Hand-over after the customer visit

The customer is a specialist maker who supplies police and army search teams through dealers. They want a tracked bomb disposal robot, driven by radio, with a gripper arm and a camera that pans and tilts. Their operators stay behind cover while it looks at, grips and carries off suspect objects. They expect to sell 100 a year.

What they told me:

- It rides in a van. Stowed, it may be 1,000 mm long, 650 mm wide and 850 mm high. Two people lift it in, so 52 kg is the limit.
- The arm must lift 9 kg anywhere in its reach, and reach at least 1.0 m from its first joint. On level ground the load should stay within three quarters of what would tip the robot.
- The gripper must take pipes up to 120 mm across.
- With the arm out of the way, it carries 440 N of kit on its back.
- It drives at 7 km/h on the flat, climbs a 20° van ramp without kit, and clears 60 mm kerbs and rubble. Expect it to drop off kerbs.
- The camera sits at least 600 mm above the ground, and looks all round, from 40° down to 80° up.
- A job lasts 3 hours. The dealers' charger is fixed: 25.6 V nominal, 29.2 V at the end of charge, 10 A.
- Batteries are changed on site with the arm stowed and no tools. Dealers change tracks with hand tools.
- If radio or power fails, the robot, its arm and its load must stay where they are. Anyone beside it must be able to stop it.
- It works in rain, mud and blown sand.

The works cost should stay under 18,000 euro, or the dealers' margin goes. The customer has no preferred processes or suppliers; that is ours to propose.

## Design

**What the job asks in numbers**

Nine kilograms is 88 N. At a reach of about 1.13 m that is 100 Nm at the first joint, and I estimate 60 Nm more for the arm itself. Dropping off a kerb shakes everything bolted on, so I allow 5 g for batteries and camera head. Three hours from two batteries' 614 Wh leaves 205 W on average.

**An arm that stows inside the track length**

A one-piece arm of 1.0 m, laid back from a shoulder 152 mm ahead of the middle, would end 416 mm behind the tracks and make the robot 1,280 mm long. A telescope would fit, but its sliding seals would work in sand. I take two links. The upper one is 490 mm long and lies back over the hull; the forearm folds forward above it. The elbow's guard then ends just inside the tracks' 864 mm. The jaws' middle reaches 493 + 636 = 1,129 mm.

A turntable would add a joint and mass. The tracks already turn the robot on the spot.

**Tracks and their drives**

At my estimated 59 kg, a 20° ramp with a tenth for rolling takes 252 N. At the belt's 133 mm pitch radius that is 17 Nm a track. The motor gives 11.5 Nm; a 2:1 chain at 97% makes it 22 Nm, and 162 rpm gives 8.1 km/h.

Motors in line with the axles lose: each is 222 mm long, and the hull is 346 mm wide inside. So they lie across the hull, one above the other, each with a chain.

The belt's centre lies 6 mm outside the outer axle bearing's centre, so the ground's load hardly bends the shaft. Round bars inside the rubber belt mesh with 22 grooves in each nylon wheel. A moulded-in aramid band sets the belt's length. Three metal sleeves drive each wheel: 44 Nm at peak, on a 37 mm radius, puts 396 N on 14 x 8 mm of nylon, or 3.5 MPa.

**Joints that hold without power**

Planetary gears alone can be driven back by the load. A worm with a lead of 3 in 36 (0.083) cannot, at a friction of 0.17. The price is a starting efficiency of 0.31. Vibration can still make a worm creep, so the shoulder's and the elbow's motors also have spring brakes.

- Shoulder: 20 Nm x 30 x 0.31 = 186 Nm, rated 180, against 160 needed.
- Elbow: 12 Nm x 22 x 0.31 = 82 Nm, rated 80. It needs 56 Nm for the payload and about 15 for the forearm.

Tooth load at the shoulder is 180 Nm / 45 mm = 4 kN. With its radial and axial parts, the worse shaft bearing sees about 2.5 kN across the shaft and 1.1 kN along it. The 60 mm square link tube with 3 mm walls sees 160 Nm / 12,380 mm³ = 13 MPa. Two plates, the cheeks, join each shaft to its link by a hexagon. The shoulder's are 7075, since I estimate 200 MPa on their hexagons at peak; the rest are 6061. Both joints share worm, shaft, bearings and encoder, which the cost aim asks for.

**Wrist and gripper**

The payload hangs 38 mm off the roll axis, which takes 3.4 Nm. The roll motor gives 8, and its brake holds 12. The two wrist bearings, 18 mm apart, see about 1.3 kN.

One motor must close both fingers and keep them shut. A Tr14 x 3 lead screw does both, because it locks itself. It draws a double rack between two pinions: 4 Nm x 2π x 0.31 / 3 mm = 2.6 kN, or 19 Nm a finger. At the tip pads, 142 mm out, that is 134 N; holding 88 N between two pads at a friction of 0.5 takes 88 N. Each jaw has a V whose front slope still hooks a 140 mm pipe.

**A camera post beside the arm**

A camera on the arm alone would lose the overview whenever the arm reaches down. A post at the left rear puts the tilt axis at 684 mm. It stands 139 mm off the middle; the head sweeps 69 mm round it, and the forearm's junction box reaches 65 mm toward it. That leaves 5 mm, and the controller must turn the camera's cable loop away while the arm passes.

The head weighs about 1.2 kg. Pan has 1.4 x 23/27 x 0.95 = 1.1 Nm. If the head's weight lies 20 mm off the axis and the robot is on its side, pan needs 0.24 Nm. Tilt has 0.4 x 68/16 x 0.95 = 1.6 Nm through a belt, for a nearly balanced camera. Offset pan gears leave the axis hollow for wires.

**Hull, supply and wiring**

Lead batteries at 35 Wh/kg would weigh 18 kg. Two lithium iron phosphate blocks weigh 6 kg, hold 614 Wh and suit the charger in series. They sit off centre: the left one lifts out beside the folded arm, and the other slides across and follows.

Shoulder loads pass through four M8 screws into two 18 mm bars under the deck: 225 Nm / 123 mm / 2 = 0.9 kN a screw.

The arm's harness leaves the deck through one 19-pole connector and loops beside each joint. A slip ring feeds the gripper motor, so the wrist turns without end. The head's wires hang free through the post, whose length takes up the twist.

**Making a hundred a year**

The cost aim rules out casting dies and a mould for 258 mm wheels. Hull plates are laser-cut, bent and welded 5052. Wheels are turned and milled from cast nylon discs. Housings and joint blocks are milled 6061, so they need open pockets and straight bores. Tubes and bars are sawn and drilled in jigs. Only the track has a mould, because its bars must match the wheels. Motors, worm sets, bearings, chains and encoders are bought.

**Building and servicing**

The hull is welded and coated first. Then each side in turn gets its axle cartridge, motor, chain, idler and track. Electrics, post, shoulder and the finished arm follow. Batteries and lid go in last.

For a track change, a key reaches the idler's clamp screws through the wheel. The idler slides back 27 mm; the belt's rib passes the rims from 25.2 mm. The battery bar has open slots under two thumb screws, and the lid has 15 knurled captive screws.

**Check against the brief**

- Volume: the processes suit 100 a year.
- Stowed size: met. 874 mm long with the idlers fully forward, 572 wide, about 755 high at the worst camera tilt.
- Mass: missed. I estimate 59 kg, 7 over. Steel shafts, bronze worm wheels and running gear are the cost of the torque. By the handbook, the crew takes the batteries out before each lift, which leaves 59.1 - 6 = 53.1 kg. The customer is still to be asked whether the 52 kg may be met that way; if not, all 7 kg must come out. Even if so, 1.1 kg, plus the weight of the buttons I ask for below, must come out of the arm's milled parts, whose strength is then to be worked out again. As 59 kg is an estimate, the first robot is to be weighed.
- Reach: met, 1.0 m at the controller's stop, which the tipping margin calls for; the links alone would reach 1,129 mm. Lifting 9 kg: met on torque at every joint; the pads' hold on smooth objects is to be tested.
- Tipping margin: missed at full reach. I estimate tipping at 10.3 kg there, so 9 kg is 87% of it, and a 5° down slope is enough to tip it. The working load is 9 kg to 1.0 m ahead of the shoulder. There it hangs 0.87 m ahead of the front axles instead of 1.0 m, so tipping takes about 12 kg and 9 kg is three quarters of it, with nothing to spare. To be tested. Nobody can weigh a suspect object from behind cover, so the controller stops the jaws 1.0 m ahead of the shoulder, by both joints' encoders; that still meets the reach asked for.
- Pipes: met, 140 mm.
- 440 N on the back: met for a spread load. Kit that slides off can hurt someone, so two lashing eyes are welded to the deck ahead of the lid and two to the tail, clear of the lid and the tracks. Two straps cross over the kit, past the camera post. At 5 g the kit's share is 440 N x 5 / 4 = 0.55 kN an eye; the tail's 2.5 mm sheet is to be tested with that pull. All of it on the lid gives 0.39 x 0.004 MPa x (300/2.5)² = 22 MPa, and about 110 at 5 g; its 5052-H32 yields at 193.
- Speed: met, 8.1 km/h. Ramp: met on torque; grip to be tested.
- Clearance: met, 70 mm under the belly's screw heads. Drops off kerbs: not shown. Axles, battery bar, camera post and stowed arm must be worked out at 5 g, then drop-tested.
- Camera: met, 684 mm, all round, 45° down to 90° up.
- Three hours: to be tested against the 205 W average.
- Charger: it suits the batteries' voltage and the 15 A fuse. The diode that keeps the socket's pins dead takes a few tenths of a volt, so a full charge is to be tested.
- Battery changes: met, with knurled screws and plugs worked by hand. Track changes: met with hand tools, as the idler slides 27 mm and the belt needs 25.2.
- Failure: met for the arm, whose worms lock and whose roll brake holds 12 Nm against 3.4; not shown for the tracks. On the ramp each track motor's brake must hold 198 N x 0.133 m / 2 / 24 = 0.55 Nm, and its torque has yet to be specified. Stop: met from behind; missed from the nose, which is 0.8 m from the button; reach from the sides is to be tested. The one stop button, on the tail between the tracks, cuts the contactor and the track driver's enable, and the brakes fall in. Two more buttons in its circuit must stand in boxes above the tracks and clear of the arm, one on the outside of the camera post and one at the deck's right edge, between aerials and lashing eye. Still to be worked out are their sealed boxes and the way of their wires, which must run in series with the first button and keep clear of the head's wires that twist in the post. The grip screw locks itself but has no brake, so its hold under vibration is to be tested, as are loss of radio and holding on a ramp.
- Rain, mud and sand: to be tested. Hull, drive axles, gear cases and wrist have seals; the idlers rely on their bearings' own.
- Works cost: not costed, so the 18,000 euro stays open until parts and labour are priced, before release. Shared joints, turned wheels and laser-cut plate serve it.

Other weak spots: the 5 mm between arm and camera head; about 0.8° of play at a joint if its end screw loosens; and no slip clutch in the arm, only current limits. All three stay open: the sway of arm and post against those 5 mm, the end screws' preload, and what a knock on the jaws does to gears and hexagons must be worked out before release.

The model that follows has neither the lighter arm parts I ask for under mass nor the two further stop buttons. Each keeps someone from harm, so both hold up its release.

design.py (build123d, millimetres) builds the pieces and their assembly, and ends with product, the parts list, where each made piece names the folder of its shop programs. Its other words: bodies: what moves as one, the first standing still; joins: how the copies of a body hold; joints: a tree, each at 0 in the pose drawn; after: joints that move first; stops: copies that meet at the end of a range; couples: gears, screws, belts and cables; rolls: how it runs on the floor; order: each copy with the way it comes from, and how far; show: about six seconds of the product at work; along: threaded on before the wire is fixed; carries: the load of its use; yearly: how many are made in a year; spec: the ratings, loads, sizes and flows of such a product; drives: what moves each axis; tools: tool points with their payload; harnesses: wires and cables with their ends, holds and runs, cut to length; tolerances: datums, sizes and fits that matter, by piece. Part 1 of 5:

FILE: design.py
"""Tracked bomb disposal robot: two rubber tracks, a two-link gripper arm and a pan and tilt camera on a post.

The robot faces -x, so its left side is -y. A turned piece is a list of rows (diameter, z, corner) that go once round
its half section; a positive corner is a chamfer and a negative one a radius.
"""
import math

from build123d import *


# ---------------------------------------------------------------- fits and threads
PITCH = {2: 0.4, 3: 0.5, 4: 0.7, 5: 0.8, 6: 1, 8: 1.25, 12: 1.5, 14: 3, 16: 1.5}  # ISO coarse; M12 and M16 fine, as on glands; Tr14 of ISO 2904
CORE = {2: 1.6, 3: 2.5, 4: 3.3, 5: 4.2, 6: 5, 8: 6.8, 12: 10.5, 14: 11, 16: 14.5}
CLEAR = {2: 2.4, 3: 3.4, 4: 4.5, 5: 5.5, 6: 6.6, 8: 9}
SEAT = 0.01  # a k5 bearing seat over its nominal size
PRESS = 0.06  # on a shaft that is pressed into a bored hole
TIGHT = 0.03  # off a reamed hole that a dowel or a drawn cup is pressed into
END_PLAY = 0.1  # along a shaft that is shut in between two bearings
SLIP = 0.04  # off a shaft or spigot that slides into a bore
HEX_PLAY = 0.08  # off the flats of a milled hexagon that slides into a broached one
DOWEL_PLAY, DOWEL_POSITION = 0.03, 0.02  # on the reamed holes that slide over a pair of dowels, and the zone in which each lies
LOOSE = 0.3  # off a spigot that goes into raw tube or a cut hole
LEAD = 0.5  # lead-in chamfer
EDGE_BREAK = 0.3  # on the open edges of pieces that are too large to tumble

# ---------------------------------------------------------------- tracks and wheels
WHEELBASE, AXLE_Z, WIDTH = 568, 148, 572
AXLE_X = WHEELBASE / 2
TRACK_W, BELT_T = 100, 11
WHEEL_D, WHEEL_TEETH = 258, 22
LUGS, LUG_R, LUG_SUNK, GROOVE_R = 52, 6.5, 1.5, 7  # round drive bars inside the belt
LUG_PITCH = 2 * WHEELBASE / (LUGS - WHEEL_TEETH)
CORD_D, CORD_W, CORD_T = WHEEL_TEETH * LUG_PITCH / math.pi, 92, 1.2  # the cord band is the belt's pitch line, under 3 of rubber
DIMPLE_D, DIMPLE_DEEP, DIMPLE_UP = 6, 5, 6  # a row in each edge of the belt, where the mould's pins hold the cord band
CLEATS, CLEAT_W, CLEAT_SWEEP = 24, 14, 44
GUIDE_ROOT, GUIDE_TIP, GUIDE_H = 13, 7.5, 8  # V guide
VEE_D, VEE_TOP, VEE_ROOT = 241, 15, 9  # its groove in the wheels
HULL_HALF = 178
TRACK_MID = (WIDTH - TRACK_W) / 2 - HULL_HALF  # on an axle, z runs outward from the hull's side
RIM_IN, RIM_OUT, WEB_IN, WEB_OUT = 16, 100, 86, 94
WHEEL_HOLES, WHEEL_HOLE_D, WHEEL_HOLE_R, WHEEL_PHASE = 6, 52, 87, 20
KIDNEY_R, KIDNEY_W, KIDNEY_ARC = 37, 15, 44
HUB_PILOT, HUB_FLANGE, HUB_FLANGE_IN, HUB_END, HUB_BOLT_R = 44, 92, 76, 100, 37
SLEEVE_D, WHEEL_WASHER = 14, (8.4, 24, 2)  # the screws clamp metal sleeves, which drive the nylon with 3.5 MPa at peak torque
IDLER_TURN = 3 * 360 / WHEEL_TEETH
WHEEL = [(HUB_PILOT, WEB_IN, LEAD), (232, WEB_IN, -1.5), (232, 47), (239, 43), (239, RIM_IN, 1), (WHEEL_D, RIM_IN, 1.5),
         (WHEEL_D, TRACK_MID - VEE_TOP / 2), (VEE_D, TRACK_MID - VEE_ROOT / 2), (VEE_D, TRACK_MID + VEE_ROOT / 2), (WHEEL_D, TRACK_MID + VEE_TOP / 2),
         (WHEEL_D, RIM_OUT, 1.5), (240, RIM_OUT), (232, WEB_OUT), (HUB_PILOT, WEB_OUT, LEAD)]

# ---------------------------------------------------------------- axles, on 6005 bearings (25 x 47 x 12)
WHEEL_HEX, HUB_START, HOUSING_BOLT_R, HOUSING_D, HOUSING_FLANGE = 19, 70, 35, 56, 9
SPROCKET_END, SPROCKET_L, TOOTH_W = -7, 25, 5.3
CHAIN_Z = SPROCKET_END - SPROCKET_L + TOOTH_W / 2
SPROCKET_KEY_Z = SPROCKET_END - SPROCKET_L / 2
BEARING_HOUSING = [(47, -6, LEAD), (HOUSING_D - LOOSE, -6, LEAD), (HOUSING_D - LOOSE, 0), (84, 0, LEAD), (84, HOUSING_FLANGE, 1),
                   (54, HOUSING_FLANGE, -1), (54, 68, 2), (40, 68, LEAD), (40, 58), (47, 58),
                   (47, 0), (49.5, 0), (49.5, -1.85), (47, -1.85)]
DRIVE_SHAFT = [(0, -32), (20 - SLIP / 2, -32, 1), (20 - SLIP / 2, SPROCKET_END), (25 + SEAT, SPROCKET_END, 1), (25 + SEAT, 12), (29, 12, LEAD),
               (29, 46, LEAD), (25 + SEAT, 46), (25 + SEAT, HUB_START, 1), (21.6, HUB_START), (21.6, HUB_END - 0.5, 1), (0, HUB_END - 0.5)]
DRIVE_HUB = [(WHEEL_HEX, HUB_START, 1), (40, HUB_START, 1), (40, HUB_FLANGE_IN, -1), (HUB_FLANGE, HUB_FLANGE_IN, 1), (HUB_FLANGE, WEB_IN, LEAD),
             (HUB_PILOT - 0.1, WEB_IN), (HUB_PILOT - 0.1, HUB_END, 1.5), (WHEEL_HEX, HUB_END, 1)]
SLIDE_FRONT, SLIDE_REAR, SLIDE_W, SLIDE_T, SLIDE_BOLT_U, SLIDE_BOLT_V = 51, 35, 80, 14, 17, 32
SLIDE_BACK, SLIDE_TAKE_UP = 27, 10  # from 25.2 back, the belt's V guide passes over both rims at once
SLIDE_BOLTS, ACCESS_D = [(u * SLIDE_BOLT_U, v * SLIDE_BOLT_V) for u in (-1, 1) for v in (-1, 1)], 14  # a key reaches them through the wheel's slots and the hub
JACK_U, JACK_L, JACK_W, JACK_T, JACK_BOLT, JACK_SCREW_L = 71, 16, 44, 15, 14, 60
STUB_SEAT, STUB_HEAD, STUB_HEAD_H, STUB_BORE, STUB_BORE_L = 30, 34, 3, 16, 50
STUB_RECESS = STUB_HEAD + 3
IDLER_BEARINGS = (36, 70)
IDLER_END = IDLER_BEARINGS[1] + 12.1
IDLER_AXLE = [(0, STUB_BORE_L), (STUB_BORE, STUB_BORE_L), (STUB_BORE, END_PLAY, LEAD), (STUB_HEAD, END_PLAY, LEAD), (STUB_HEAD, STUB_HEAD_H),
              (STUB_SEAT + PRESS, STUB_HEAD_H), (STUB_SEAT + PRESS, SLIDE_T), (29, SLIDE_T + 2), (29, IDLER_BEARINGS[0], LEAD),
              (25 - SEAT, IDLER_BEARINGS[0]), (25 - SEAT, IDLER_END, 1), (0, IDLER_END)]
IDLER_HUB = [(47 - 2 * SEAT, 30, LEAD), (56, 30, 1), (56, HUB_FLANGE_IN, -1), (HUB_FLANGE, HUB_FLANGE_IN, 1), (HUB_FLANGE, WEB_IN, LEAD),
             (HUB_PILOT - 0.1, WEB_IN), (HUB_PILOT - 0.1, HUB_END, 1.5), (36, HUB_END, LEAD), (36, 82), (47 - 2 * SEAT, 82),
             (47 - 2 * SEAT, 36), (49.5, 36), (49.5, 34.15), (47 - 2 * SEAT, 34.15)]
IDLER_SPACER = [(41, 0, 0.3), (46.8, 0, 0.3), (46.8, 22, 0.3), (41, 22, 0.3)]
HUB_CAP = [(0, 0), (33, 0), (33, -6), (36.08, -6, LEAD), (36.08, 0), (39, 0), (39, 3, 1.5), (15, 3), (15, 7, -3), (0, 7)]  # its thin skirt springs in

# ---------------------------------------------------------------- track drives: 06B-1 chain, 2:1
CHAIN_PITCH, CHAIN_ROLLER, CHAIN_LINKS, CHAIN_SPAN = 9.525, 6.35, 44, 115
MOTOR_TEETH, AXLE_TEETH = 13, 26
MOTOR_ANGLE = {-1: -9, 1: 9 + 360 / WHEEL_TEETH}  # of the line from the rear axle to the motor, left and right
MOTOR_POSTS, POST_L, MOTOR_PLATE_T, CHAIN_TAKE_UP = [(-28, -29), (-28, 29), (42, 0)], 35, 6, 4
CHAIN_GUARD, CHAIN_GUARD_T = [(59, -55), (140, -55), (178, -12), (178, 12), (140, 55), (59, 55)], 2  # from the motor's axis
CHAIN_GUARD_POSTS = [(72, -47), (72, 47), (169, 0)]
TRACK_MOTOR = dict(gear_d=60, gear_l=78, motor_d=60, motor_l=92, tail_l=52, pilot=40, bolt=5, bolt_r=26, phase=45, shaft=14, shaft_l=35)

# ---------------------------------------------------------------- hull
SIDE_T, SKIN_T, DECK_T, LID_T, GASKET_T = 5, 2.5, 5, 2.5, 3
LID_STOP_D, LID_STOP_H, FERRULE_D = 11, 2, 8  # spacers in the gasket let the captive screws squeeze it by a third
INSIDE = HULL_HALF - SIDE_T
BELLY_Z, DECK_Z, NOSE_X, TAIL_X = 75, 266, -392, 360
FLOOR_Z = BELLY_Z + SKIN_T
HULL_LINE = [(-285, DECK_Z), (NOSE_X, 215), (NOSE_X, 125), (-342, BELLY_Z), (315, BELLY_Z), (TAIL_X, 120), (TAIL_X, DECK_Z)]
HULL_RADII = [48, 48, 48, 6, 6]  # outside, at the corners of the hull line
HATCH = [(-33, -150), (158, -150), (158, -62), (337, -62), (337, 150), (-33, 150), (-33, 38), (-2, 38), (-2, -38), (-33, -38)]
LID_LAP = 20
LID_SCREWS = [(-43, -160), (62, -160), (168, -160), (168, -72), (257, -72), (347, -72), (347, 44), (347, 160),
              (250, 160), (152, 160), (54, 160), (-43, 160), (-43, 56), (-12, 0), (-43, -56)]
CROSSBAR, CROSSBAR_X, FOOT_BOLT_Y = 18, (-250, -127), (-47, 47)
AERIAL_AT, AERIAL_D, AERIAL_H = (-212, 140), 44, 138
STUB_AT, STUB_D, STUB_H = (-196, 94), 28, 58
ARM_SOCKET_AT, ARM_SOCKET_D, ARM_FLANGE, ARM_FLANGE_T, ARM_PLUG_TOP = (-158, 72), 20, 32, 3, 52
ARM_SOCKET_SCREWS = [(u, v) for u in (-12.5, 12.5) for v in (-12.5, 12.5)]
REST_X, REST_D, REST_H, BUFFER_H = -39, 25, 59, 20
PANEL_Z, STOP_Y, SWITCH_Y, FRONT_EYE_Z = 205, -50, 105, 170  # tail and nose fittings
REAR_EYE_Y, CHARGE_Y = 20, 62
VENT_Y = -15  # the hull breathes here: 40 K in ten minutes makes 1 kPa, and gas from a cell lifts the relief valve
EYE_BOSS_D, EYE_BOSS_T = 30, 8  # lets the nose camera screw in from outside
LASHING_EYE, LASHING_HOLE, LASHING_UP = (32, 25, 6), 14, 13
LASHING_X, LASHING_Y, LASHING_Z = -80, 150, 240  # two on the deck and two on the tail, for straps that cross over the kit

# ---------------------------------------------------------------- inside the hull
BATTERY, BATTERY_AT, BATTERY_GAP = (151, 98, 140), (46.5, -44), 0.2  # the left one lifts out beside the folded arm; the other slides over to follow
BATTERY_SOCKET, BATTERY_SOCKET_X, BATTERY_STRAP = (20, 25, 14), 34, (16, 76, 12)
TRAY_PAD, TRAY_SQUEEZE = (120, 20, 3), 0.3  # foam on each wall
TRAY_T, TRAY_H, TRAY_R, TRAY_CORNER = 2, 28, 2, 12
TRAY_L, TRAY_W = (size + 2 * (TRAY_PAD[2] - TRAY_SQUEEZE) for size in (BATTERY[0], 2 * BATTERY[1] + BATTERY_GAP))  # inside
BATTERY_TOP = FLOOR_Z + TRAY_T + BATTERY[2]
PAD_T, PAD_SQUEEZE, BAR_X, BAR_T, BAR_W, BATTERY_POST_D, BATTERY_POST_Y = 6, 2, 18, 5, 36, 12, 112
BATTERY_POSTS = [(BAR_X, BATTERY_AT[1] + s * BATTERY_POST_Y) for s in (-1, 1)]
BATTERY_POST_L = BATTERY_TOP + PAD_T - PAD_SQUEEZE - FLOOR_Z
DRIVER, DRIVER_AT = (96, 110, 30), (264, -72)
RADIO, RADIO_AT = (150, 40, 84), (46, 96)
CONTACTOR, CONTACTOR_AT = (46, 42, 52), (96, 139)
FUSE, FUSE_AT = (64, 36, 24), (38, 139)
DIODE, DIODE_AT = (34, 32, 14), (-14, 139)
BOARD, BOARD_AT, BOARD_T, BOARD_HOLE_D, BOARD_STAND = (120, 140), (274, 55), 1.6, 3.2, 30
BOARD_HOLES = [(u, v) for u in (-55, 30) for v in (-65, 0, 65)]
SUPPLY_SOCKET, SUPPLY_PEGS = (6, -55), [(-5.2, -6), (10.9, -6)]  # Molex Mega-Fit 2 x 2
TIE_MOUNTS = {"mains": (160, 125, FLOOR_Z), "rear": (60, INSIDE, 205), "front": (-60, INSIDE, 205), "nose": (-60, INSIDE, 235), "floor": (-70, 95, FLOOR_Z),
              "low": (TAIL_X - SKIN_T, -35, 160), "high": (TAIL_X - SKIN_T, -110, 215), "deck": (277, -134, DECK_Z - DECK_T),
              "shoulder": (-80, 70, DECK_Z - DECK_T), "minus": (215, -82, DECK_Z - DECK_T)}
GUARD_TIE = (262, 180)
TIE_MOUNT_H = 5

# ---------------------------------------------------------------- worm gearbox of shoulder and elbow: output along z, worm along y
SHOULDER_MOTOR = dict(gear_d=52, gear_l=72, motor_d=45, motor_l=74, tail_l=20, pilot=32, bolt=5, bolt_r=20, phase=0, shaft=12, shaft_l=25)
ELBOW_MOTOR = dict(gear_d=42, gear_l=70, motor_d=35, motor_l=70, tail_l=18, pilot=28, bolt=4, bolt_r=17.5, phase=0, shaft=12, shaft_l=25)
# Catalogue worm sets, a ground worm in a throated wheel, with a lead angle of 4.8 degrees. At rated torque the flanks bear
# 370 MPa in the shoulder and 320 in the elbow by DIN 3996, of the 520 that CuSn12Ni allows
WORM_M, WORM_D, WORM_L, WORM_SEAT, BACKLASH = 3, 36, 42, 16, 0.3
GEAR_W, GEAR_TIP, GEAR_RIM, GEAR_WEB, GEAR_BORE, GEAR_HUB_D, GEAR_HUB_Z, GEAR_KEY_Z, GEAR_KEY_L = 28, 4, 11, 12, 30, 46, 24, 5, 36
# back and heel: the case and its foot, from the output's axis; toe: the foot's bolts beyond the worm; lead: the way of the encoder's lead
SHOULDER_GEAR = dict(teeth=30, back=58, heel=50, toe=25, lead=-4, motor=SHOULDER_MOTOR)
ELBOW_GEAR = dict(teeth=22, back=43, heel=28, toe=36, lead=-29, motor=ELBOW_MOTOR)
BOX_TOP, BOX_FOOT, BOX_HALF, BOX_R, BOX_WALL, BOX_BOLT_Z, BOX_BOLT_EDGE = 43, -92, 30, 10, 4, 20, 8
BOSS_D, BOSS_Z, COVER_Z, COVER_SPIGOT, COVER_BOSS_D = 66, 41, 26, 4, 54
GEAR_FLOOR, ENCODER_ROOM, BEARING_Z, WORM_BORE, THRUST_Y = -16.5, 62, 27, 44, WORM_L / 2
JOINT_SEAT, JOINT_RING_D, JOINT_BEARING_D, JOINT_SEAL_D = 28, 33.5, 45, 37  # 69/28 bearings
SEAT_NOSE_D, SEAT_NOSE_L = 25.5, 2.5  # DIN 3760 lead-in for lip and inner ring, wholly outside the hexagon's corners
BOX_POCKET_W, BOX_POCKET_Z = 38, 3  # lightens the foot
LEAD_WAY_Z, LEAD_WAY_D, LEAD_BORE_D, LEAD_BORE_L, ENCODER_D, ENCODER_BOLT_R = -22, 6.5, 8.5, 82, 60, 26
JOINT_HEX, CHEEK_Y, CHEEK_T = 21, 42, 8
SHAFT_END = CHEEK_Y + CHEEK_T - 0.3
SEAT_END = CHEEK_Y - SEAT_NOSE_L
JOINT_SHAFT = [(0, -SHAFT_END), (SEAT_NOSE_D, -SHAFT_END, 1.5), (SEAT_NOSE_D, -CHEEK_Y), (JOINT_SEAT + SEAT, -SEAT_END),
               (JOINT_SEAT + SEAT, -BEARING_Z), (GEAR_BORE - SLIP, -BEARING_Z, 0.3),
               (GEAR_BORE - SLIP, -16), (36, -16), (36, -GEAR_W / 2), (GEAR_BORE - SEAT, -GEAR_W / 2), (GEAR_BORE - SEAT, GEAR_HUB_Z - END_PLAY, LEAD),
               (JOINT_SEAT + SEAT, GEAR_HUB_Z - END_PLAY), (JOINT_SEAT + SEAT, SEAT_END), (SEAT_NOSE_D, CHEEK_Y), (SEAT_NOSE_D, SHAFT_END, 1.5), (0, SHAFT_END)]
WHEEL_SPACER = [(JOINT_SEAT + 0.1, GEAR_HUB_Z), (39, GEAR_HUB_Z), (39, BEARING_Z - 1), (JOINT_RING_D - 0.1, BEARING_Z - 1),
                (JOINT_RING_D - 0.1, BEARING_Z), (JOINT_SEAT + 0.1, BEARING_Z)]
WORM_KEY_Z, WORM_KEY_L, WORM_SEAT_KEY_L = -67, 20, 32
WORM_SHAFT = [(0, -78), (12 - SEAT, -78, LEAD), (12 - SEAT, -THRUST_Y), (WORM_SEAT - SEAT, -THRUST_Y, LEAD), (WORM_SEAT - SEAT, THRUST_Y - END_PLAY, LEAD),
              (12 - SEAT, THRUST_Y - END_PLAY), (12 - SEAT, 41, LEAD), (0, 41)]
CARRIER_PILOT, CARRIER_BORE, CARRIER_SEAT_L = 2, 37, 14  # its end stands out of the housing and centres the motor's plate
# The fitter gauges how far the bare carrier stands out, and picks 0.75 to 1.75 of shims that leave the worm 0.01 to 0.06 of end play
WORM_SHIM, WORM_PLAY, CARRIER_CUP_D, CARRIER_CUP = (18, 25, 1), 0.03, 26.2, 2.5  # the cup holds the shims and the thrust bearing's washer
CARRIER_L = -BOX_FOOT - THRUST_Y - 9 - WORM_SHIM[2] - WORM_PLAY
NEEDLE_CARRIER = [(CARRIER_BORE, -CARRIER_PILOT), (WORM_BORE - SLIP, -CARRIER_PILOT, LEAD), (WORM_BORE - SLIP, CARRIER_L + CARRIER_CUP, 1.5),
                  (CARRIER_CUP_D, CARRIER_L + CARRIER_CUP, 0.3), (CARRIER_CUP_D, CARRIER_L), (16 - TIGHT, CARRIER_L, LEAD),
                  (16 - TIGHT, CARRIER_L - CARRIER_SEAT_L), (CARRIER_BORE, CARRIER_L - CARRIER_SEAT_L)]
COUPLING_L, COUPLING_SCREW = 44, 16
COUPLING = [(12, 0, LEAD), (21, 0, LEAD), (21, COUPLING_L, LEAD), (12, COUPLING_L, LEAD)]
FLANGE_T = 12  # of the plate between gearbox and motor

# ---------------------------------------------------------------- arm
SHOULDER_X = -152
SHOULDER_Z = DECK_Z + FLANGE_T - BOX_FOOT
FOOT_W, FOOT_WAIST, FOOT_EAR = 114, 66, 24
LINK_L, LINK_RISE, LINK_TUBE, LINK_WALL = 490, 2.5, 60, 3  # the elbow lies one worm distance above the link's axis
YOKE_X, BLOCK_T, SPIGOT_L, SPIGOT_BORE, SPIGOT_SCREWS = 98, 20, 45, 43, (12, 34)
SPIGOT_DOWELS, SPIGOT_DOWEL_DROP, SPIGOT_DOWEL_L = (9, 38), 20, 12  # they carry the elbow's moment, and can be drawn to reach its motor
CHEEK_BOLT, CHEEK_DOWEL = 10, 22  # the dowels carry the link's moment
TUBE_FROM, TUBE_TO = YOKE_X + BLOCK_T, LINK_L + BOX_FOOT - FLANGE_T
LINK_CLIPS, HANGER_DROP, HANGER_L, HANGER_W, HANGER_T = (182, 322), 16, 47, 16, 5  # the arm's cable hangs under the link
LINK_GLAND, LINK_GLAND_UP, ELBOW_PLUG_X, LINK_POST, CHEEK_POST, CLIP_ARM, CLIP_H = 275, 15, 176, 25, 12, 11, 6
FORE_RISE, ROOT_X, WRIST_X, FORE_D, FORE_WALL = 13, -112, -376, 50, 3  # from the elbow
ROOT_H, ROOT_SPIGOT, ROOT_SCREW = 58, 40, 20
FORE_L = ROOT_X - BLOCK_T - WRIST_X
CHEEK_CLIP = (-92, FORE_RISE - CLIP_ARM)
GUARD = [(-132, -16), (-30, -36), (-8, -52), (-6, -83), (69, -81), (88, -8), (97, 77), (-98, 77), (-132, 42)]
GUARD_LUG, GUARD_LUG_R = (22, -85), 9
GUARD_WINDOWS = [[(-98, 36), (-46, 36), (-46, 63), (-90, 63)], [(-33, 36), (1, 36), (12, 63), (-33, 63)],
                 [(32, 34), (70, 30), (76, 64), (38, 64)], [(2, -56), (54, -67), (62, -18)]]
RAIL_D, RAIL_UP, EAR_W = 12, 58, 22  # above the forearm's axis
CLAMP_T, CLAMP_D, CLAMP_LUG, CLAMP_SCREW, SLIT = 12, 60, 39, 33, 2
FRONT_CLAMP_X, MID_CLAMP_X = -251, -163  # their rear faces
RAIL_L = ROOT_X - BLOCK_T - FRONT_CLAMP_X
STALK_D, STALK_UP, STALK_BEND_R = 8, 81, 16
STALK = [(24, -5), (140, 65), (16, 0)]  # straight length, then the bend upward
JUNCTION, JUNCTION_X, JUNCTION_Z, JUNCTION_WALL = (74, 54), -213, (20, 29, 61), 3  # saddle, floor and rim from the forearm's axis
JUNCTION_WAY, JUNCTION_WAY_D, JUNCTION_SCREWS, JUNCTION_LID_T = 21, 14.5, (-27, 4), 2
JUNCTION_CORNERS = [(u, v) for u in (-32, 32) for v in (-22, 22)]
SADDLE, SADDLE_Z, SADDLE_SCREWS, GLAND_WAY_D = (32, 22), (23, 33), (-12.5, 12.5), 12  # the gland's flat seat on the round tube
EYE_WAY = (-18, 53)
WRIST_BOARD, WRIST_BOARD_X, WRIST_BOARD_Z, WRIST_BOARD_HOLES = (42, 33), -10, 36, [(0, -12.5), (0, 12.5)]

# ---------------------------------------------------------------- wrist and gripper: z forward from the tube's end, x up
COLLAR_D, COLLAR_L, WRIST_CAP_T, WRIST_BOLT_R, WRIST_SPIGOT, WRIST_PIN_Z = 78, 34, 10, 29.5, -57, -45
WRIST_BEARINGS, SLIP_RING_Z, SLIP_RING_L, RING_WAY_R, RING_NOTCH, SPINDLE_WAY_R = (7, 25), -32, 24, 19, 26, 11  # 6807 bearings
ROLL_ENCODER_L, ROLL_ROTOR_D = 7, 22  # an absolute encoder on the spindle, behind the slip ring
ROLL_ENCODER_Z = SLIP_RING_Z - ROLL_ENCODER_L
WRIST_HOUSING = [(20, WRIST_SPIGOT, LEAD), (44 - LOOSE, WRIST_SPIGOT, 1), (44 - LOOSE, 0), (54, 0), (COLLAR_D, 9, -14), (COLLAR_D, COLLAR_L, 0.3),
                 (47, COLLAR_L, LEAD), (47, WRIST_BEARINGS[0]), (43, WRIST_BEARINGS[0]), (43, 0), (35, 0, LEAD), (35, ROLL_ENCODER_Z),
                 (33, ROLL_ENCODER_Z), (33, WRIST_SPIGOT + 5), (20, WRIST_SPIGOT + 5)]
WRIST_CAP = [(43, END_PLAY - 2), (47 - SLIP, END_PLAY - 2, 0.3), (47 - SLIP, 0), (COLLAR_D, 0, 0.3), (COLLAR_D, 2.5, -6), (69, WRIST_CAP_T),
             (42, WRIST_CAP_T, 0.3), (42, 0), (43, 0)]
SPINDLE_END, NECK_SCREW_Z = 72, 60
SPINDLE = [(8, WRIST_PIN_Z - 5, LEAD), (15 - SLIP, WRIST_PIN_Z - 5, LEAD), (15 - SLIP, 2), (35 + SEAT, 2, LEAD),
           (35 + SEAT, WRIST_BEARINGS[0] + 7), (38.5, WRIST_BEARINGS[0] + 7),
           (38.5, WRIST_BEARINGS[1]), (35 + SEAT, WRIST_BEARINGS[1]), (35 + SEAT, 44.5), (35 - SLIP, 45), (35 - SLIP, SPINDLE_END, 1),
           (27, SPINDLE_END, LEAD), (27, 7), (8, 7)]
ROLL_MOTOR = dict(gear_d=32, gear_l=55, motor_d=25, motor_l=43, tail_l=16, pilot=20, bolt=3, bolt_r=13, phase=0, shaft=8, shaft_l=20)
GRIP_MOTOR = dict(gear_d=26, gear_l=38, motor_d=25, motor_l=43, tail_l=0, pilot=14, bolt=3, bolt_r=10, phase=45, shaft=8, shaft_l=16, socket=(6, 4.7))
NECK_Z, PALM_Z, PALM_END, PALM_W, PALM_LOW, PALM_TOP, PALM_BEVEL, PALM_LID_T = 45, 94, 164, 100, -28, 18, 16, 10
GRIP_MOTOR_Z, GRIP_WALL, GRIP_PIN_Z, FINGER_Z, GRIP_BORE = 100, 5, 112.5, 134, 27
PALM_ROOM, PALM_ROOM_Z, PALM_GUIDE_W = (94, 38), 133, 24
# A lead screw draws a double rack between two case-hardened pinions; their roots bear 290 MPa when the motor stalls
GRIP_M, GRIP_BACKLASH, FINGER_TEETH, FINGER_GEAR_W = 1.5, 0.1, 20, 14
RACK_L, RACK_H, RACK_PITCH_Y, RACK_GAPS, GRIP_SCREW_D, GRIP_NUT_D = 26, 20, 14.5, 7, 14, 18
FINGER_Y, RACK_Z, PALM_FLOOR = RACK_PITCH_Y + GRIP_M * FINGER_TEETH / 2, FINGER_Z - math.pi * GRIP_M, -RACK_H / 2 - END_PLAY
GRIP_NUT = [(0, -RACK_H / 2), (GRIP_NUT_D - 0.1, -RACK_H / 2, LEAD), (GRIP_NUT_D - 0.1, RACK_H / 2, LEAD), (0, RACK_H / 2)]
NOSE_CAP_T, NOSE_SPIGOT = 7, 3
GRIP_WASHER_T, FORK_W, FORK_L = 2, 3.1, 7.5  # the screw floats on its cross pin, so that no thrust reaches the gearhead
FORK_Z, FORK_FLOOR = GRIP_MOTOR_Z + GRIP_WALL + GRIP_WASHER_T + END_PLAY, GRIP_MOTOR_Z + GRIP_MOTOR["shaft_l"] + 0.5
GRIP_THRUST_Z = PALM_END - NOSE_SPIGOT - 9
GRIP_SCREW = [(0, FORK_FLOOR), (8, FORK_FLOOR), (8, FORK_Z, LEAD), (GRIP_SCREW_D, FORK_Z, 0.3), (GRIP_SCREW_D, GRIP_THRUST_Z, LEAD),
              (10 - SEAT, GRIP_THRUST_Z), (10 - SEAT, PALM_END + 4, LEAD), (0, PALM_END + 4)]
FINGER_HEX, FINGER_LOW, FINGER_T, FINGER_TIP_T, FINGER_TAPER = 13, 29, 18, 12, 70
FINGER_GEAR = [(0, PALM_FLOOR - 10), (10 - SLIP, PALM_FLOOR - 10, LEAD), (10 - SLIP, PALM_FLOOR + 0.1), (16, PALM_FLOOR + 0.1), (16, -FINGER_GEAR_W / 2),
               (GRIP_M * (FINGER_TEETH + 2), -FINGER_GEAR_W / 2), (GRIP_M * (FINGER_TEETH + 2), FINGER_GEAR_W / 2), (20, FINGER_GEAR_W / 2), (20, PALM_TOP - 0.1),
               (16 - SLIP, PALM_TOP - 0.1), (16 - SLIP, 23), (13.6, 23), (13.6, 25), (16 - SLIP, 25), (16 - SLIP, FINGER_LOW, 0.3),
               (14.6, FINGER_LOW), (14.6, FINGER_LOW + FINGER_T - 0.3, LEAD), (0, FINGER_LOW + FINGER_T - 0.3)]
FINGER_L, FINGER_HUB, JAW_PAD_T, JAW_PAD_L, JAW_PAD_AT, TIP_PAD_L, TOOL_POINT = 151, 30, 3, 33, 22.5, 16, 124
JAW_Y = JAW_PAD_T - FINGER_Y
NOTCH_X, NOTCH_BACK_L, NOTCH_BACK, NOTCH_HOOK = 101, 44, 10, 40  # slopes of the jaw's V; its front one still hooks a 140 pipe
FINGER_OPEN, HEEL = 35, (6, 15)  # at that angle the fingers' heels meet, this far behind their pivots
PALM_BOLTS = [(y, z) for y in (-42, 42) for z in (104, 158)]
NOSE_BOLTS = [(x, y) for x in (-10, 10) for y in (-16.5, 16.5)]
NOSE_CAP = [(0, 5), (12, 5), (12, -NOSE_SPIGOT, LEAD), (GRIP_BORE - SLIP, -NOSE_SPIGOT, LEAD), (GRIP_BORE - SLIP, 0), (49, 0), (49, NOSE_CAP_T, 1), (0, NOSE_CAP_T)]

# ---------------------------------------------------------------- camera post: heights above the ground
MAST_AT, MAST_TUBE, MAST_WALL, MAST_WAY = (232, -139), 50, 2, 36  # the arm passes the head at any pan and tilt
MAST_FOOT, MAST_FOOT_X, GUSSET = (144, 62, 8), 21, (60, 68, 5)
MAST_BOLTS = [(MAST_FOOT_X + u, v) for u in (-63, 63) for v in (-22, 22)]
PAN_BOX, PAN_WALL, PAN_FLOOR_Z, PAN_FLOOR_T, PAN_TOP, PAN_LIP, PAN_PLATE_T = 70, 2, 420, 3, 566, 4, 20
PAN_BOX_L = PAN_TOP - PAN_LIP - PAN_FLOOR_Z - PAN_FLOOR_T
PAN_SCREW_DOWN = 12
PAN_M, PAN_TEETH, PAN_PINION_TEETH, PAN_BACKLASH, PAN_GEAR_W = 1, 23, 27, 0.05, 6  # they leave the axis free for wires
PAN_STAND, PAN_MOUNT_T = 20, 3
PAN_MOTOR_AT = (PAN_M * (PAN_TEETH + PAN_PINION_TEETH) / 2 * math.cos(math.pi / 4),) * 2
# The pinion makes less than one turn over the pan's range, so a magnet in its hub gives the absolute angle, and pan needs no stop
PAN_SWING, PAN_MAGNET, PAN_SENSOR, PAN_SENSOR_SCREWS = 180, (8, 2.5), (26, 12, 2), (-10, 10)
PAN_SENSOR_TIE, PAN_SENSOR_WAY, PAN_SENSOR_WAY_W = (-19.5, 24, -31), (-17, 24), 6  # its leads are tied to a post and pass a notch in the mount
# Tilt ends where a pin meets the end of a groove; the controller finds its zero there at every start, with a third of the rated current
TILT_RANGE, TILT_STOP_R = (-45, 90), 9.5
STOP_PIN_D, STOP_PIN_L, STOP_PIN_SEAT, STOP_GROOVE_W, STOP_GROOVE_DEEP = 3, 10, 5.5, 4, 4
PAN_POSTS = [(-24, 24), (24, -24), (-24, -24)]
PAN_GEAR_Z, PAN_MOUNT_Z, PAN_FLANGE_TOP = -PAN_PLATE_T - 17, -PAN_PLATE_T - PAN_STAND - PAN_MOUNT_T, 9  # from the box's top
PAN_FLANGE_D, PAN_BOLT_R, PAN_FLAT, PAN_FLAT_L = 44, 16, 7, 6
PAN_SHAFT = [(9, PAN_GEAR_Z - 1, 1), (15 - SEAT, PAN_GEAR_Z - 1, LEAD), (15 - SEAT, 1), (17.5, 1), (17.5, 2), (PAN_FLANGE_D, 2, LEAD),
             (PAN_FLANGE_D, PAN_FLANGE_TOP, LEAD), (14 - SLIP, PAN_FLANGE_TOP), (14 - SLIP, PAN_FLANGE_TOP + 3, LEAD), (9, PAN_FLANGE_TOP + 3, 1)]
PAN_SPACER = [(15.1, 0, 0.2), (17.6, 0, 0.2), (17.6, PAN_PLATE_T - 8, 0.2), (15.1, PAN_PLATE_T - 8, 0.2)]
PAN_TIP, PAN_PINION_TIP, PAN_PINION_H, PAN_SET_Z = PAN_M * (PAN_TEETH + 2), PAN_M * (PAN_PINION_TEETH + 2), 14, 9
PAN_HUB_D, PAN_PIN_D, PAN_PIN_Z = 14, 2, 8
PAN_GEAR = [(15, 0, LEAD), (PAN_TIP, 0), (PAN_TIP, PAN_GEAR_W), (20.4, PAN_GEAR_W), (20.4, 15, LEAD), (17.5, 15), (17.5, 16), (15, 16, 0.3)]
CAMERA_MOTOR = dict(gear_d=22, gear_l=36, motor_d=22, motor_l=26, tail_l=0, pilot=12, bolt=2, bolt_r=8.5, phase=45, shaft=6, shaft_l=17, socket=(6, 4.7))
SHORT_CAMERA_MOTOR = {**CAMERA_MOTOR, "gear_l": 29, "tail_l": 8, "shaft": 4, "socket": (10.7, 3.6)}
PAN_MAGNET_Z = PAN_PINION_H - PAN_MAGNET[1]
PAN_PINION = [(CAMERA_MOTOR["shaft"], 0, 0.3), (PAN_PINION_TIP, 0), (PAN_PINION_TIP, PAN_GEAR_W), (PAN_HUB_D, PAN_GEAR_W), (PAN_HUB_D, PAN_PINION_H, LEAD),
              (PAN_MAGNET[0] + 0.1, PAN_PINION_H, 0.3), (PAN_MAGNET[0] + 0.1, PAN_MAGNET_Z), (CAMERA_MOTOR["shaft"], PAN_MAGNET_Z)]
TILT_Z, TILT_UP, YOKE_TIE = 684, 8, (5.5, -34)
YOKE_HALF, YOKE_BASE_T, YOKE_FRONT, YOKE_BACK, YOKE_ARM_W, YOKE_ARM_T, YOKE_BOLT, YOKE_DOWEL = 49, 8, -32, 18, 30, 8, 4.5, 11
YOKE_ARM_TOE, YOKE_WAY_D, YOKE_WEB = 3, 8, 1.5
YOKE_H = TILT_Z - PAN_TOP - PAN_FLANGE_TOP  # tilt axis above the underside of the yoke
TILT_MOTOR_AT, POD_Y, POD_FACE_T, POD_L, POD_W, POD_LOW, POD_BORE, POD_WAY_Z = (-22, 22), -28, 6, 75, 28, -13, 22.5, -68.5  # the tilt motor's housing
POD_LIP, POD_SCREWS, POD_SLOT_W, BELT_TAKE_UP = 12, (-6, -56), 5, 2  # its slotted lip sets the belt's tension
BELT_PITCH, BELT_W, TILT_TEETH, TILT_PINION_TEETH, PULLEY_W, PULLEY_BOLT = 3, 6, 68, 16, 8, 14  # HTD 3M
CAMERA_D, HOOD_D, CAMERA_FRONT, HOOD_BACK, CAMERA_BACK = 62, 78, 58, 26, 50
RING_D, RING_T, RING_NEAR, RING_PAD, RING_LUG, RING_SCREW = 76, 25, 39.9, 38, 55, 47
RING_FAR = YOKE_HALF - 1.1

X, Y, Z = Vector(1, 0, 0), Vector(0, 1, 0), Vector(0, 0, 1)
STANDING = (Align.CENTER, Align.CENTER, Align.MIN)
HANGING = (Align.CENTER, Align.CENTER, Align.MAX)


# ================================================================ sketches and features that many pieces share
def ring_of(radius, count, phase=0):
    """Points on a bolt circle."""
    turns = [math.radians(phase + 360 * k / count) for k in range(count)]
    return [(radius * math.cos(a), radius * math.sin(a)) for a in turns]


def facing(point, out, across=None):
    """A place at the point, with its z along out and its x along across."""
    return Plane(origin=point, x_dir=across, z_dir=out).location


def half_section(rows):
    """The sketch that is revolved into a turned piece."""
    with BuildSketch(Plane.XZ) as section:
        Polygon(*[(row[0] / 2, row[1]) for row in rows], align=None)
        for d, z, size in (row for row in rows if len(row) == 3):
            corner = section.vertices().sort_by_distance((d / 2, z, 0))[0]
            if size > 0:
                chamfer(corner, size)
            else:
                fillet(corner, -size)
    return section.sketch


def rounded(points, radius, plane=Plane.XY):
    """A polygon with one radius at all its corners."""
    with BuildSketch(plane) as outline:
        Polygon(*points, align=None)
        fillet(outline.vertices(), radius)
    return outline.sketch


def hexagon(across_flats, z=0):
    with BuildSketch(Plane.XY.offset(z)) as outline:
        RegularPolygon(across_flats / 2, 6, major_radius=False)
    return outline.sketch


def round_the_hexagon(across_flats, z):
    """What the mill takes off a shaft end to leave a hexagon."""
    with BuildSketch(Plane.XY.offset(z)) as waste:
        Circle(across_flats)
        RegularPolygon((across_flats - HEX_PLAY) / 2, 6, major_radius=False, mode=Mode.SUBTRACT)
    return waste.sketch


def key_floor(shaft_d, width):
    """How far the floor of a DIN 6885 key's seat lies from the shaft's axis."""
    return shaft_d / 2 - min(width / 2 + 0.5, 4)


def key_outline(shaft_d, width, length, z, way=X):
    """A DIN 6885 A key on one side of a shaft, at the floor of its seat."""
    with BuildSketch(Plane(origin=way * key_floor(shaft_d, width) + Z * z, x_dir=Z, z_dir=way)) as outline:
        SlotOverall(length, width)
    return outline.sketch


def stop_groove(plane, radius, middle, swing):
    """The arc in which a stop pin swings so far each way from its middle."""
    half = swing - math.degrees((STOP_GROOVE_W - STOP_PIN_D) / 2 / radius)
    with BuildSketch(plane) as groove:
        with BuildLine(mode=Mode.PRIVATE) as path:
            CenterArc((0, 0), radius, middle - half, 2 * half)
        SlotArc(path.edge(), STOP_GROOVE_W)
    return groove.sketch


def drill(points, way, d, depth, lead=0):
    """Holes in the piece that is being built, with a lead-in chamfer if asked."""
    with Locations([facing(point, way) for point in points]):
        Cylinder(d / 2, depth, align=STANDING, mode=Mode.SUBTRACT)
        if lead:
            Cone(d / 2 + lead, d / 2, lead, align=STANDING, mode=Mode.SUBTRACT)


def tap(points, way, d, depth):
    """Blind tapped holes, drilled two pitches deeper than the thread."""
    drill(points, way, d, depth)
    drill(points, way, CORE[d], depth + 2 * PITCH[d])


def ream(points, way, d, depth):
    """Blind reamed holes with a lead-in, a little deeper than the fit."""
    drill(points, way, d, depth + 1, LEAD)


def gear_outline(module, teeth, backlash, addendum=1):
    """Involute teeth of 20 degrees, with a tooth on +x."""
    pitch_r, angle = module * teeth / 2, math.radians(20)
    base_r, root_r = pitch_r * math.cos(angle), pitch_r - 1.25 * module

    def flank(radius, tooth, side):
        roll = math.acos(min(base_r / radius, 1))
        half = (math.pi * module / 2 - backlash) / 2 / pitch_r + math.tan(angle) - angle - math.tan(roll) + roll
        turn = 2 * math.pi * tooth / teeth + side * half
        return radius * math.cos(turn), radius * math.sin(turn)

    radii = (base_r, pitch_r, pitch_r + addendum * module)
    with BuildSketch() as outline:
        with BuildLine():
            for k in range(teeth):
                for side in (-1, 1):
                    Line(flank(root_r, k, side), flank(base_r, k, side))
                    ThreePointArc(*[flank(r, k, side) for r in radii])
                Line(flank(radii[2], k, -1), flank(radii[2], k, 1))
                Line(flank(root_r, k, 1), flank(root_r, k + 1, -1))
        make_face()
    return outline.sketch


def worm_groove(module, pitch_d):
    """One turn of a right-handed worm's groove, starting on +x at z = 0."""
    lead, root_r, top_r = math.pi * module, pitch_d / 2 - 1.25 * module, pitch_d / 2 + 1.25 * module
    spread = 1.25 * module * math.tan(math.radians(20))
    with BuildPart(mode=Mode.PRIVATE) as groove:
        with BuildLine() as path:
            Helix(lead, lead, pitch_d / 2)
        with BuildSketch(Plane.XZ):
            Polygon((root_r, spread - lead / 4), (top_r, -spread - lead / 4), (top_r, spread + lead / 4), (root_r, lead / 4 - spread), align=None)
        sweep(path=path.line, is_frenet=True)
    return groove.part


def turned(rows):
    """A piece that is finished on the lathe alone."""
    with BuildPart() as piece:
        revolve(half_section(rows), Axis.Z)
    return piece.part


def square_tube(size, wall):
    with BuildSketch() as section:
        Rectangle(size, size)
        Rectangle(size - 2 * wall, size - 2 * wall, mode=Mode.SUBTRACT)
    return section.sketch


def unit_feet(size):
    """Where the M4 holes lie in the base of a boxed unit."""
    u, v = size[0] / 2 - 8, size[1] / 2 - 8
    return [(-u, 0), (u, 0)] if size[1] < 60 else [(a, b) for a in (-u, u) for b in (-v, v)]


def motor_frame(side):
    """On a track motor's axis at the hull's side: z outward, x toward the rear axle."""
    along = X.rotate(Axis.Y, MOTOR_ANGLE[side])
    return facing(Vector(AXLE_X, side * HULL_HALF, AXLE_Z) - along * CHAIN_SPAN, Y * side, along)


def spot(frame, x, y, z):
    """A point of a frame, in the frame that holds it."""
    return (frame * Pos(x, y, z)).position


def heading(frame, way):
    return spot(frame, *way) - frame.position


# ================================================================ hull
def hull_outline(inset=0):
    """The hull from the side; y is the height above the ground."""
    with BuildSketch() as outline:
        Polygon(*HULL_LINE, align=None)
        for corner, radius in zip(HULL_LINE[1:], HULL_RADII):
            fillet(outline.vertices().sort_by_distance((*corner, 0))[0], radius)
        if inset:
            offset(amount=-inset, kind=Kind.INTERSECTION)
    return outline.sketch


BROW = (Vector(HULL_LINE[0]) - Vector(HULL_LINE[1])).normalized()  # up the slope of the nose
BROW_INSIDE = Vector(HULL_LINE[0]) + BROW.rotate(Axis.Z, -90) * SKIN_T
DECK_FRONT, DECK_BACK = BROW_INSIDE.X, TAIL_X - SKIN_T
UNITS = [(DRIVER, DRIVER_AT), (CONTACTOR, CONTACTOR_AT), (FUSE, FUSE_AT), (DIODE, DIODE_AT), (RADIO, RADIO_AT)]


def side_plate(side):
    posts = [spot(motor_frame(side), u, v, 0) for u, v in MOTOR_POSTS + CHAIN_GUARD_POSTS]
    tapped = [(p.X, p.Z) for p in posts] + [(AXLE_X + u, AXLE_Z + v) for u, v in ring_of(HOUSING_BOLT_R, 4, 45)]
    tapped += [(u - AXLE_X, AXLE_Z + v) for u, v in SLIDE_BOLTS + [(JACK_U, -JACK_BOLT), (JACK_U, JACK_BOLT)]]
    with BuildPart() as plate:
        extrude(hull_outline(), SIDE_T, dir=Z)
        drill([(AXLE_X, AXLE_Z, 0)], Z, HOUSING_D, SIDE_T)
        drill([(x, y, 0) for x, y in tapped], Z, 5, SIDE_T)  # M5
    return plate.part


def make_left_side():
    return side_plate(-1)


def make_right_side():
    return side_plate(1)


def make_belly():
    """Nose, floor and tail in one strip; z runs toward the robot's left."""
    with BuildPart() as belly:
        with BuildSketch() as section:
            add(hull_outline())
            add(hull_outline(SKIN_T), mode=Mode.SUBTRACT)
            Polygon(HULL_LINE[0], (DECK_FRONT, BROW_INSIDE.Y), (DECK_FRONT, AXLE_Z), (DECK_BACK, AXLE_Z), (DECK_BACK, DECK_Z), align=None, mode=Mode.SUBTRACT)
            chamfer([section.vertices().sort_by_distance((*HULL_LINE[k], 0))[0] for k in (0, -1)], EDGE_BREAK)
        extrude(amount=INSIDE, both=True)
        for size, (x, y) in UNITS:
            drill([(x + u, BELLY_Z, -y - v) for u, v in unit_feet(size)], Y, CLEAR[4], SKIN_T)
        drill([(BOARD_AT[0] + u, BELLY_Z, -BOARD_AT[1] - v) for u, v in BOARD_HOLES], Y, CLEAR[3], SKIN_T)
        drill([(x, BELLY_Z, -y) for x, y in BATTERY_POSTS], Y, CLEAR[6], SKIN_T)
        drill([(NOSE_X, FRONT_EYE_Z, 0)], X, 16.2, SKIN_T)
        drill([(TAIL_X, PANEL_Z, -y) for y in (STOP_Y, VENT_Y, REAR_EYE_Y, CHARGE_Y)], -X, 16.2, SKIN_T)  # 16 mm panel holes
        drill([(TAIL_X, PANEL_Z, -SWITCH_Y)], -X, 22.3, SKIN_T)  # IEC 60947 22 mm panel hole
    return belly.part


def make_deck():
    worm = SHOULDER_X - worm_x(SHOULDER_GEAR)
    with BuildPart() as deck:
        with BuildSketch():
            with Locations(((DECK_FRONT + DECK_BACK) / 2, 0)):
                Rectangle(DECK_BACK - DECK_FRONT, 2 * INSIDE)
            add(rounded(HATCH, 8), mode=Mode.SUBTRACT)
        extrude(amount=DECK_T)
        drill([(x, y, 0) for x, y in LID_SCREWS], Z, 4, DECK_T)  # M4
        drill([(worm, 0, 0)], Z, SHOULDER_MOTOR["gear_d"] + 2, DECK_T)
        drill([(worm - u, v, 0) for u, v in deck_bolts(SHOULDER_GEAR)], Z, CLEAR[6], DECK_T)
        drill([(SHOULDER_X - SHOULDER_GEAR["lead"], LEAD_WAY_Z, 0)], Z, 14, DECK_T)
        drill([(x, y, 0) for x in CROSSBAR_X for y in FOOT_BOLT_Y], Z, CLEAR[8], DECK_T)
        drill([(*AERIAL_AT, 0), (*STUB_AT, 0)], Z, 16, DECK_T)  # M16 x 1.5
        drill([(*ARM_SOCKET_AT, 0)], Z, ARM_SOCKET_D + LOOSE, DECK_T)
        drill([Vector(ARM_SOCKET_AT) + Vector(screw) for screw in ARM_SOCKET_SCREWS], Z, 3, DECK_T)  # M3
        drill([(*MAST_AT, 0)], Z, MAST_WAY, DECK_T)
        drill([(MAST_AT[0] + u, MAST_AT[1] + v, 0) for u, v in MAST_BOLTS], Z, 5, DECK_T)  # M5
    return deck.part


def make_crossbar():
    """Carries the shoulder from side to side under the deck"""
    with BuildPart() as bar:
        Box(CROSSBAR, 2 * INSIDE, CROSSBAR, align=HANGING)
        drill([(0, y, 0) for y in FOOT_BOLT_Y], -Z, 8, CROSSBAR)  # M8
    return bar.part


def make_camera_boss():
    with BuildPart() as boss:
        Cylinder(EYE_BOSS_D / 2, EYE_BOSS_T, align=STANDING)
        drill([(0, 0, 0)], Z, 16, EYE_BOSS_T)  # M16 x 1
    return boss.part


def lid_outline(hole_d):
    with BuildSketch() as outline:
        Polygon(*HATCH, align=None)
        offset(amount=LID_LAP, kind=Kind.INTERSECTION)
        fillet(outline.vertices(), 8)
        with Locations(LID_SCREWS):
            Circle(hole_d / 2, mode=Mode.SUBTRACT)
    return outline.sketch


def make_lid():
    with BuildPart() as lid:
        extrude(lid_outline(FERRULE_D), LID_T, dir=Z)
    return lid.part


def make_lid_gasket():
    with BuildPart() as gasket:
        extrude(lid_outline(LID_STOP_D), GASKET_T, dir=Z)
        extrude(rounded(HATCH, 8), GASKET_T, dir=Z, mode=Mode.SUBTRACT)
    return gasket.part

def make_lashing_eye():
    """y runs out from the hull."""
    width, height, thickness = LASHING_EYE
    with BuildPart() as eye:
        with BuildSketch() as outline:
            Rectangle(width, height, align=(Align.CENTER, Align.MIN))
            fillet(outline.vertices().group_by(Axis.Y)[-1], 9)
        extrude(amount=thickness / 2, both=True)
        drill([(0, LASHING_UP, -thickness / 2)], Z, LASHING_HOLE, thickness)
    return eye.part


def make_rest_post():
    with BuildPart() as post:
        Cylinder(REST_D / 2, REST_H, align=STANDING)
        tap([(0, 0, REST_H)], -Z, 8, 23)
    return post.part


def make_battery_tray():
    """Four upturned walls with open corners"""
    with BuildPart() as tray:
        for plane, span, length in ((Plane.XZ, TRAY_L, TRAY_W), (Plane.YZ, TRAY_W, TRAY_L)):
            with BuildSketch(plane):
                RectangleRounded(span + 2 * TRAY_T, 2 * TRAY_H, TRAY_R + TRAY_T, align=(Align.CENTER, Align.MIN))
                with Locations((0, TRAY_T)):
                    RectangleRounded(span, 2 * TRAY_H, TRAY_R, align=(Align.CENTER, Align.MIN), mode=Mode.SUBTRACT)
                Rectangle(2 * span, TRAY_H, align=(Align.CENTER, Align.MIN), mode=Mode.INTERSECT)
            extrude(amount=length / 2 - TRAY_CORNER, both=True)
    return tray.part


def make_tray_pad():
    with BuildPart() as pad:
        with BuildSketch():
            RectangleRounded(*TRAY_PAD[:2], 3)
        extrude(amount=TRAY_PAD[2])
    return pad.part


def make_battery_post():
    with BuildPart() as post:
        Cylinder(BATTERY_POST_D / 2, BATTERY_POST_L, align=STANDING)
        tap([(0, 0, 0)], Z, 6, 15)
        tap([(0, 0, BATTERY_POST_L)], -Z, 6, 15)
    return post.part


def make_battery_bar():
    """Its open slots let it slide out from under the loosened thumb screws."""
    with BuildPart() as bar:
        with BuildSketch():
            RectangleRounded(BAR_W, 2 * BATTERY_POST_Y + 24, 6)
            with Locations([(BAR_W / 2, s * BATTERY_POST_Y) for s in (-1, 1)]):
                SlotCenterToCenter(BAR_W, CLEAR[6], mode=Mode.SUBTRACT)
        extrude(amount=BAR_T)
    return bar.part


def make_battery_pad():
    with BuildPart() as pad:
        with BuildSketch():
            RectangleRounded(BAR_W, 2 * BATTERY[1] - 36, 3)
        extrude(amount=PAD_T)
    return pad.part


# ================================================================ running gear
def round_the_track(count):
    """Even places on the belt's inner face: y outward, x along the belt."""
    straight, places = (LUGS - WHEEL_TEETH) / 2, []
    for k in range(count):
        half, step = divmod(k * LUGS / count, LUGS / 2)
        x = AXLE_X - WHEELBASE * min(step, straight) / straight
        wrap = max(step - straight, 0) * 360 / WHEEL_TEETH
        places.append(Rot(0, 0, 180 * half) * Location((x, 0, 0), (0, 0, wrap)) * Pos(0, WHEEL_D / 2, 0))
    return places


def make_track_cord():
    with BuildPart() as band:
        with BuildSketch():
            SlotCenterToCenter(WHEELBASE, CORD_D + CORD_T)
            SlotCenterToCenter(WHEELBASE, CORD_D - CORD_T, mode=Mode.SUBTRACT)
        extrude(amount=CORD_W / 2, both=True)
    return band.part


def make_track():
    """Endless rubber belt with chevron cleats, cured round its cord band."""
    r, sweep_x, edge = WHEEL_D / 2, CLEAT_SWEEP / 2, TRACK_W / 2
    with BuildPart(mode=Mode.PRIVATE) as cleat:
        with BuildSketch(Plane.XZ):
            vee = [(-sweep_x, -edge), (sweep_x, 0), (-sweep_x, edge)]
            Polygon(*[(x + CLEAT_W / 2, z) for x, z in vee], *[(x - CLEAT_W / 2, z) for x, z in reversed(vee)], align=None)
        extrude(amount=AXLE_Z - r + 2, dir=Y)
    with BuildPart() as track:
        with Locations(round_the_track(CLEATS)):
            with Locations((0, 1, 0)):
                add(cleat.part)
        with BuildSketch():
            SlotCenterToCenter(WHEELBASE, 2 * AXLE_Z)
        extrude(amount=TRACK_W, both=True, mode=Mode.INTERSECT)
        with BuildSketch():
            SlotCenterToCenter(WHEELBASE, WHEEL_D + 2 * BELT_T)
            SlotCenterToCenter(WHEELBASE, WHEEL_D, mode=Mode.SUBTRACT)
            with Locations([place * Location((0, LUG_SUNK, 0), (0, 0, 90)) for place in round_the_track(LUGS)]):
                Circle(LUG_R)
        extrude(amount=edge, both=True)
        for end in (-1, 1):
            with BuildSketch(Plane(origin=(end * AXLE_X, 0, 0), x_dir=Y * end, z_dir=X * end), mode=Mode.PRIVATE) as guide:
                Polygon((r - GUIDE_H, -GUIDE_TIP / 2), (r + 1, -GUIDE_ROOT / 2), (r + 1, GUIDE_ROOT / 2), (r - GUIDE_H, GUIDE_TIP / 2), align=None)
            extrude(guide.sketch, WHEELBASE, dir=X * -end)
            revolve(guide.sketch, Axis((end * AXLE_X, 0, 0), -Z), 180)
        for side in (-1, 1):
            drill([spot(place, 0, DIMPLE_UP, side * edge) for place in round_the_track(CLEATS)], Z * -side, DIMPLE_D, DIMPLE_DEEP)
        add(make_track_cord(), mode=Mode.SUBTRACT)
    return track.part


HUB_BOLTS = ring_of(HUB_BOLT_R, 3, WHEEL_PHASE + 60)


def make_wheel():
    with BuildPart() as wheel:
        revolve(half_section(WHEEL), Axis.Z)
        with BuildSketch():
            with PolarLocations(WHEEL_HOLE_R, WHEEL_HOLES, WHEEL_PHASE):
                Circle(WHEEL_HOLE_D / 2)
            with PolarLocations(WHEEL_D / 2 + LUG_SUNK, WHEEL_TEETH, 90):
                Circle(GROOVE_R)
            for k in range(3):
                with BuildLine(mode=Mode.PRIVATE) as middle:
                    CenterArc((0, 0), KIDNEY_R, WHEEL_PHASE + 120 * k - KIDNEY_ARC / 2, KIDNEY_ARC)
                SlotArc(middle.edge(), KIDNEY_W)
        extrude(amount=RIM_OUT, dir=Z, mode=Mode.SUBTRACT)
        drill([(x, y, WEB_IN) for x, y in HUB_BOLTS], Z, SLEEVE_D, WEB_OUT - WEB_IN)
    return wheel.part


def make_drive_hub():
    with BuildPart() as hub:
        revolve(half_section(DRIVE_HUB), Axis.Z)
        extrude(hexagon(WHEEL_HEX), HUB_END, mode=Mode.SUBTRACT)
        drill([(x, y, HUB_FLANGE_IN) for x, y in HUB_BOLTS], Z, 8, WEB_IN - HUB_FLANGE_IN)  # M8
    return hub.part


def make_drive_shaft():
    with BuildPart() as shaft:
        revolve(half_section(DRIVE_SHAFT), Axis.Z)
        extrude(round_the_hexagon(WHEEL_HEX, HUB_START), HUB_END, mode=Mode.SUBTRACT)
        extrude(key_outline(20, 6, 16, SPROCKET_KEY_Z), 6, mode=Mode.SUBTRACT)
        tap([(0, 0, DRIVE_SHAFT[-1][1])], -Z, 8, 19)
    return shaft.part


def make_bearing_housing():
    with BuildPart() as housing:
        revolve(half_section(BEARING_HOUSING), Axis.Z)
        drill([(x, y, 0) for x, y in ring_of(HOUSING_BOLT_R, 4, 45)], Z, CLEAR[5], HOUSING_FLANGE)
    return housing.part


def make_idler_slide():
    with BuildPart() as slide:
        with BuildSketch():
            with Locations(((SLIDE_REAR - SLIDE_FRONT) / 2, 0)):
                RectangleRounded(SLIDE_FRONT + SLIDE_REAR, SLIDE_W, 6)
            with Locations([((SLIDE_TAKE_UP - SLIDE_BACK) / 2, s * SLIDE_BOLT_V) for s in (-1, 1)]):
                SlotCenterToCenter(SLIDE_BACK + 2 * SLIDE_BOLT_U + SLIDE_TAKE_UP, CLEAR[5], mode=Mode.SUBTRACT)
        extrude(amount=SLIDE_T)
        drill([(0, 0, 0)], Z, STUB_RECESS, STUB_HEAD_H)  # the axle's head is trapped against the hull
        drill([(0, 0, STUB_HEAD_H)], Z, STUB_SEAT, SLIDE_T, LEAD)
    return slide.part


def make_jack_block():
    with BuildPart() as block:
        Box(JACK_L, JACK_W, JACK_T, align=STANDING)
        drill([(0, s * JACK_BOLT, 0) for s in (-1, 1)], Z, CLEAR[5], JACK_T)
        drill([(JACK_L / 2, 0, JACK_T / 2)], -X, 6, JACK_L)  # M6
    return block.part


def make_idler_axle():
    with BuildPart() as axle:
        revolve(half_section(IDLER_AXLE), Axis.Z)
        tap([(0, 0, IDLER_END)], -Z, 8, 19)
    return axle.part
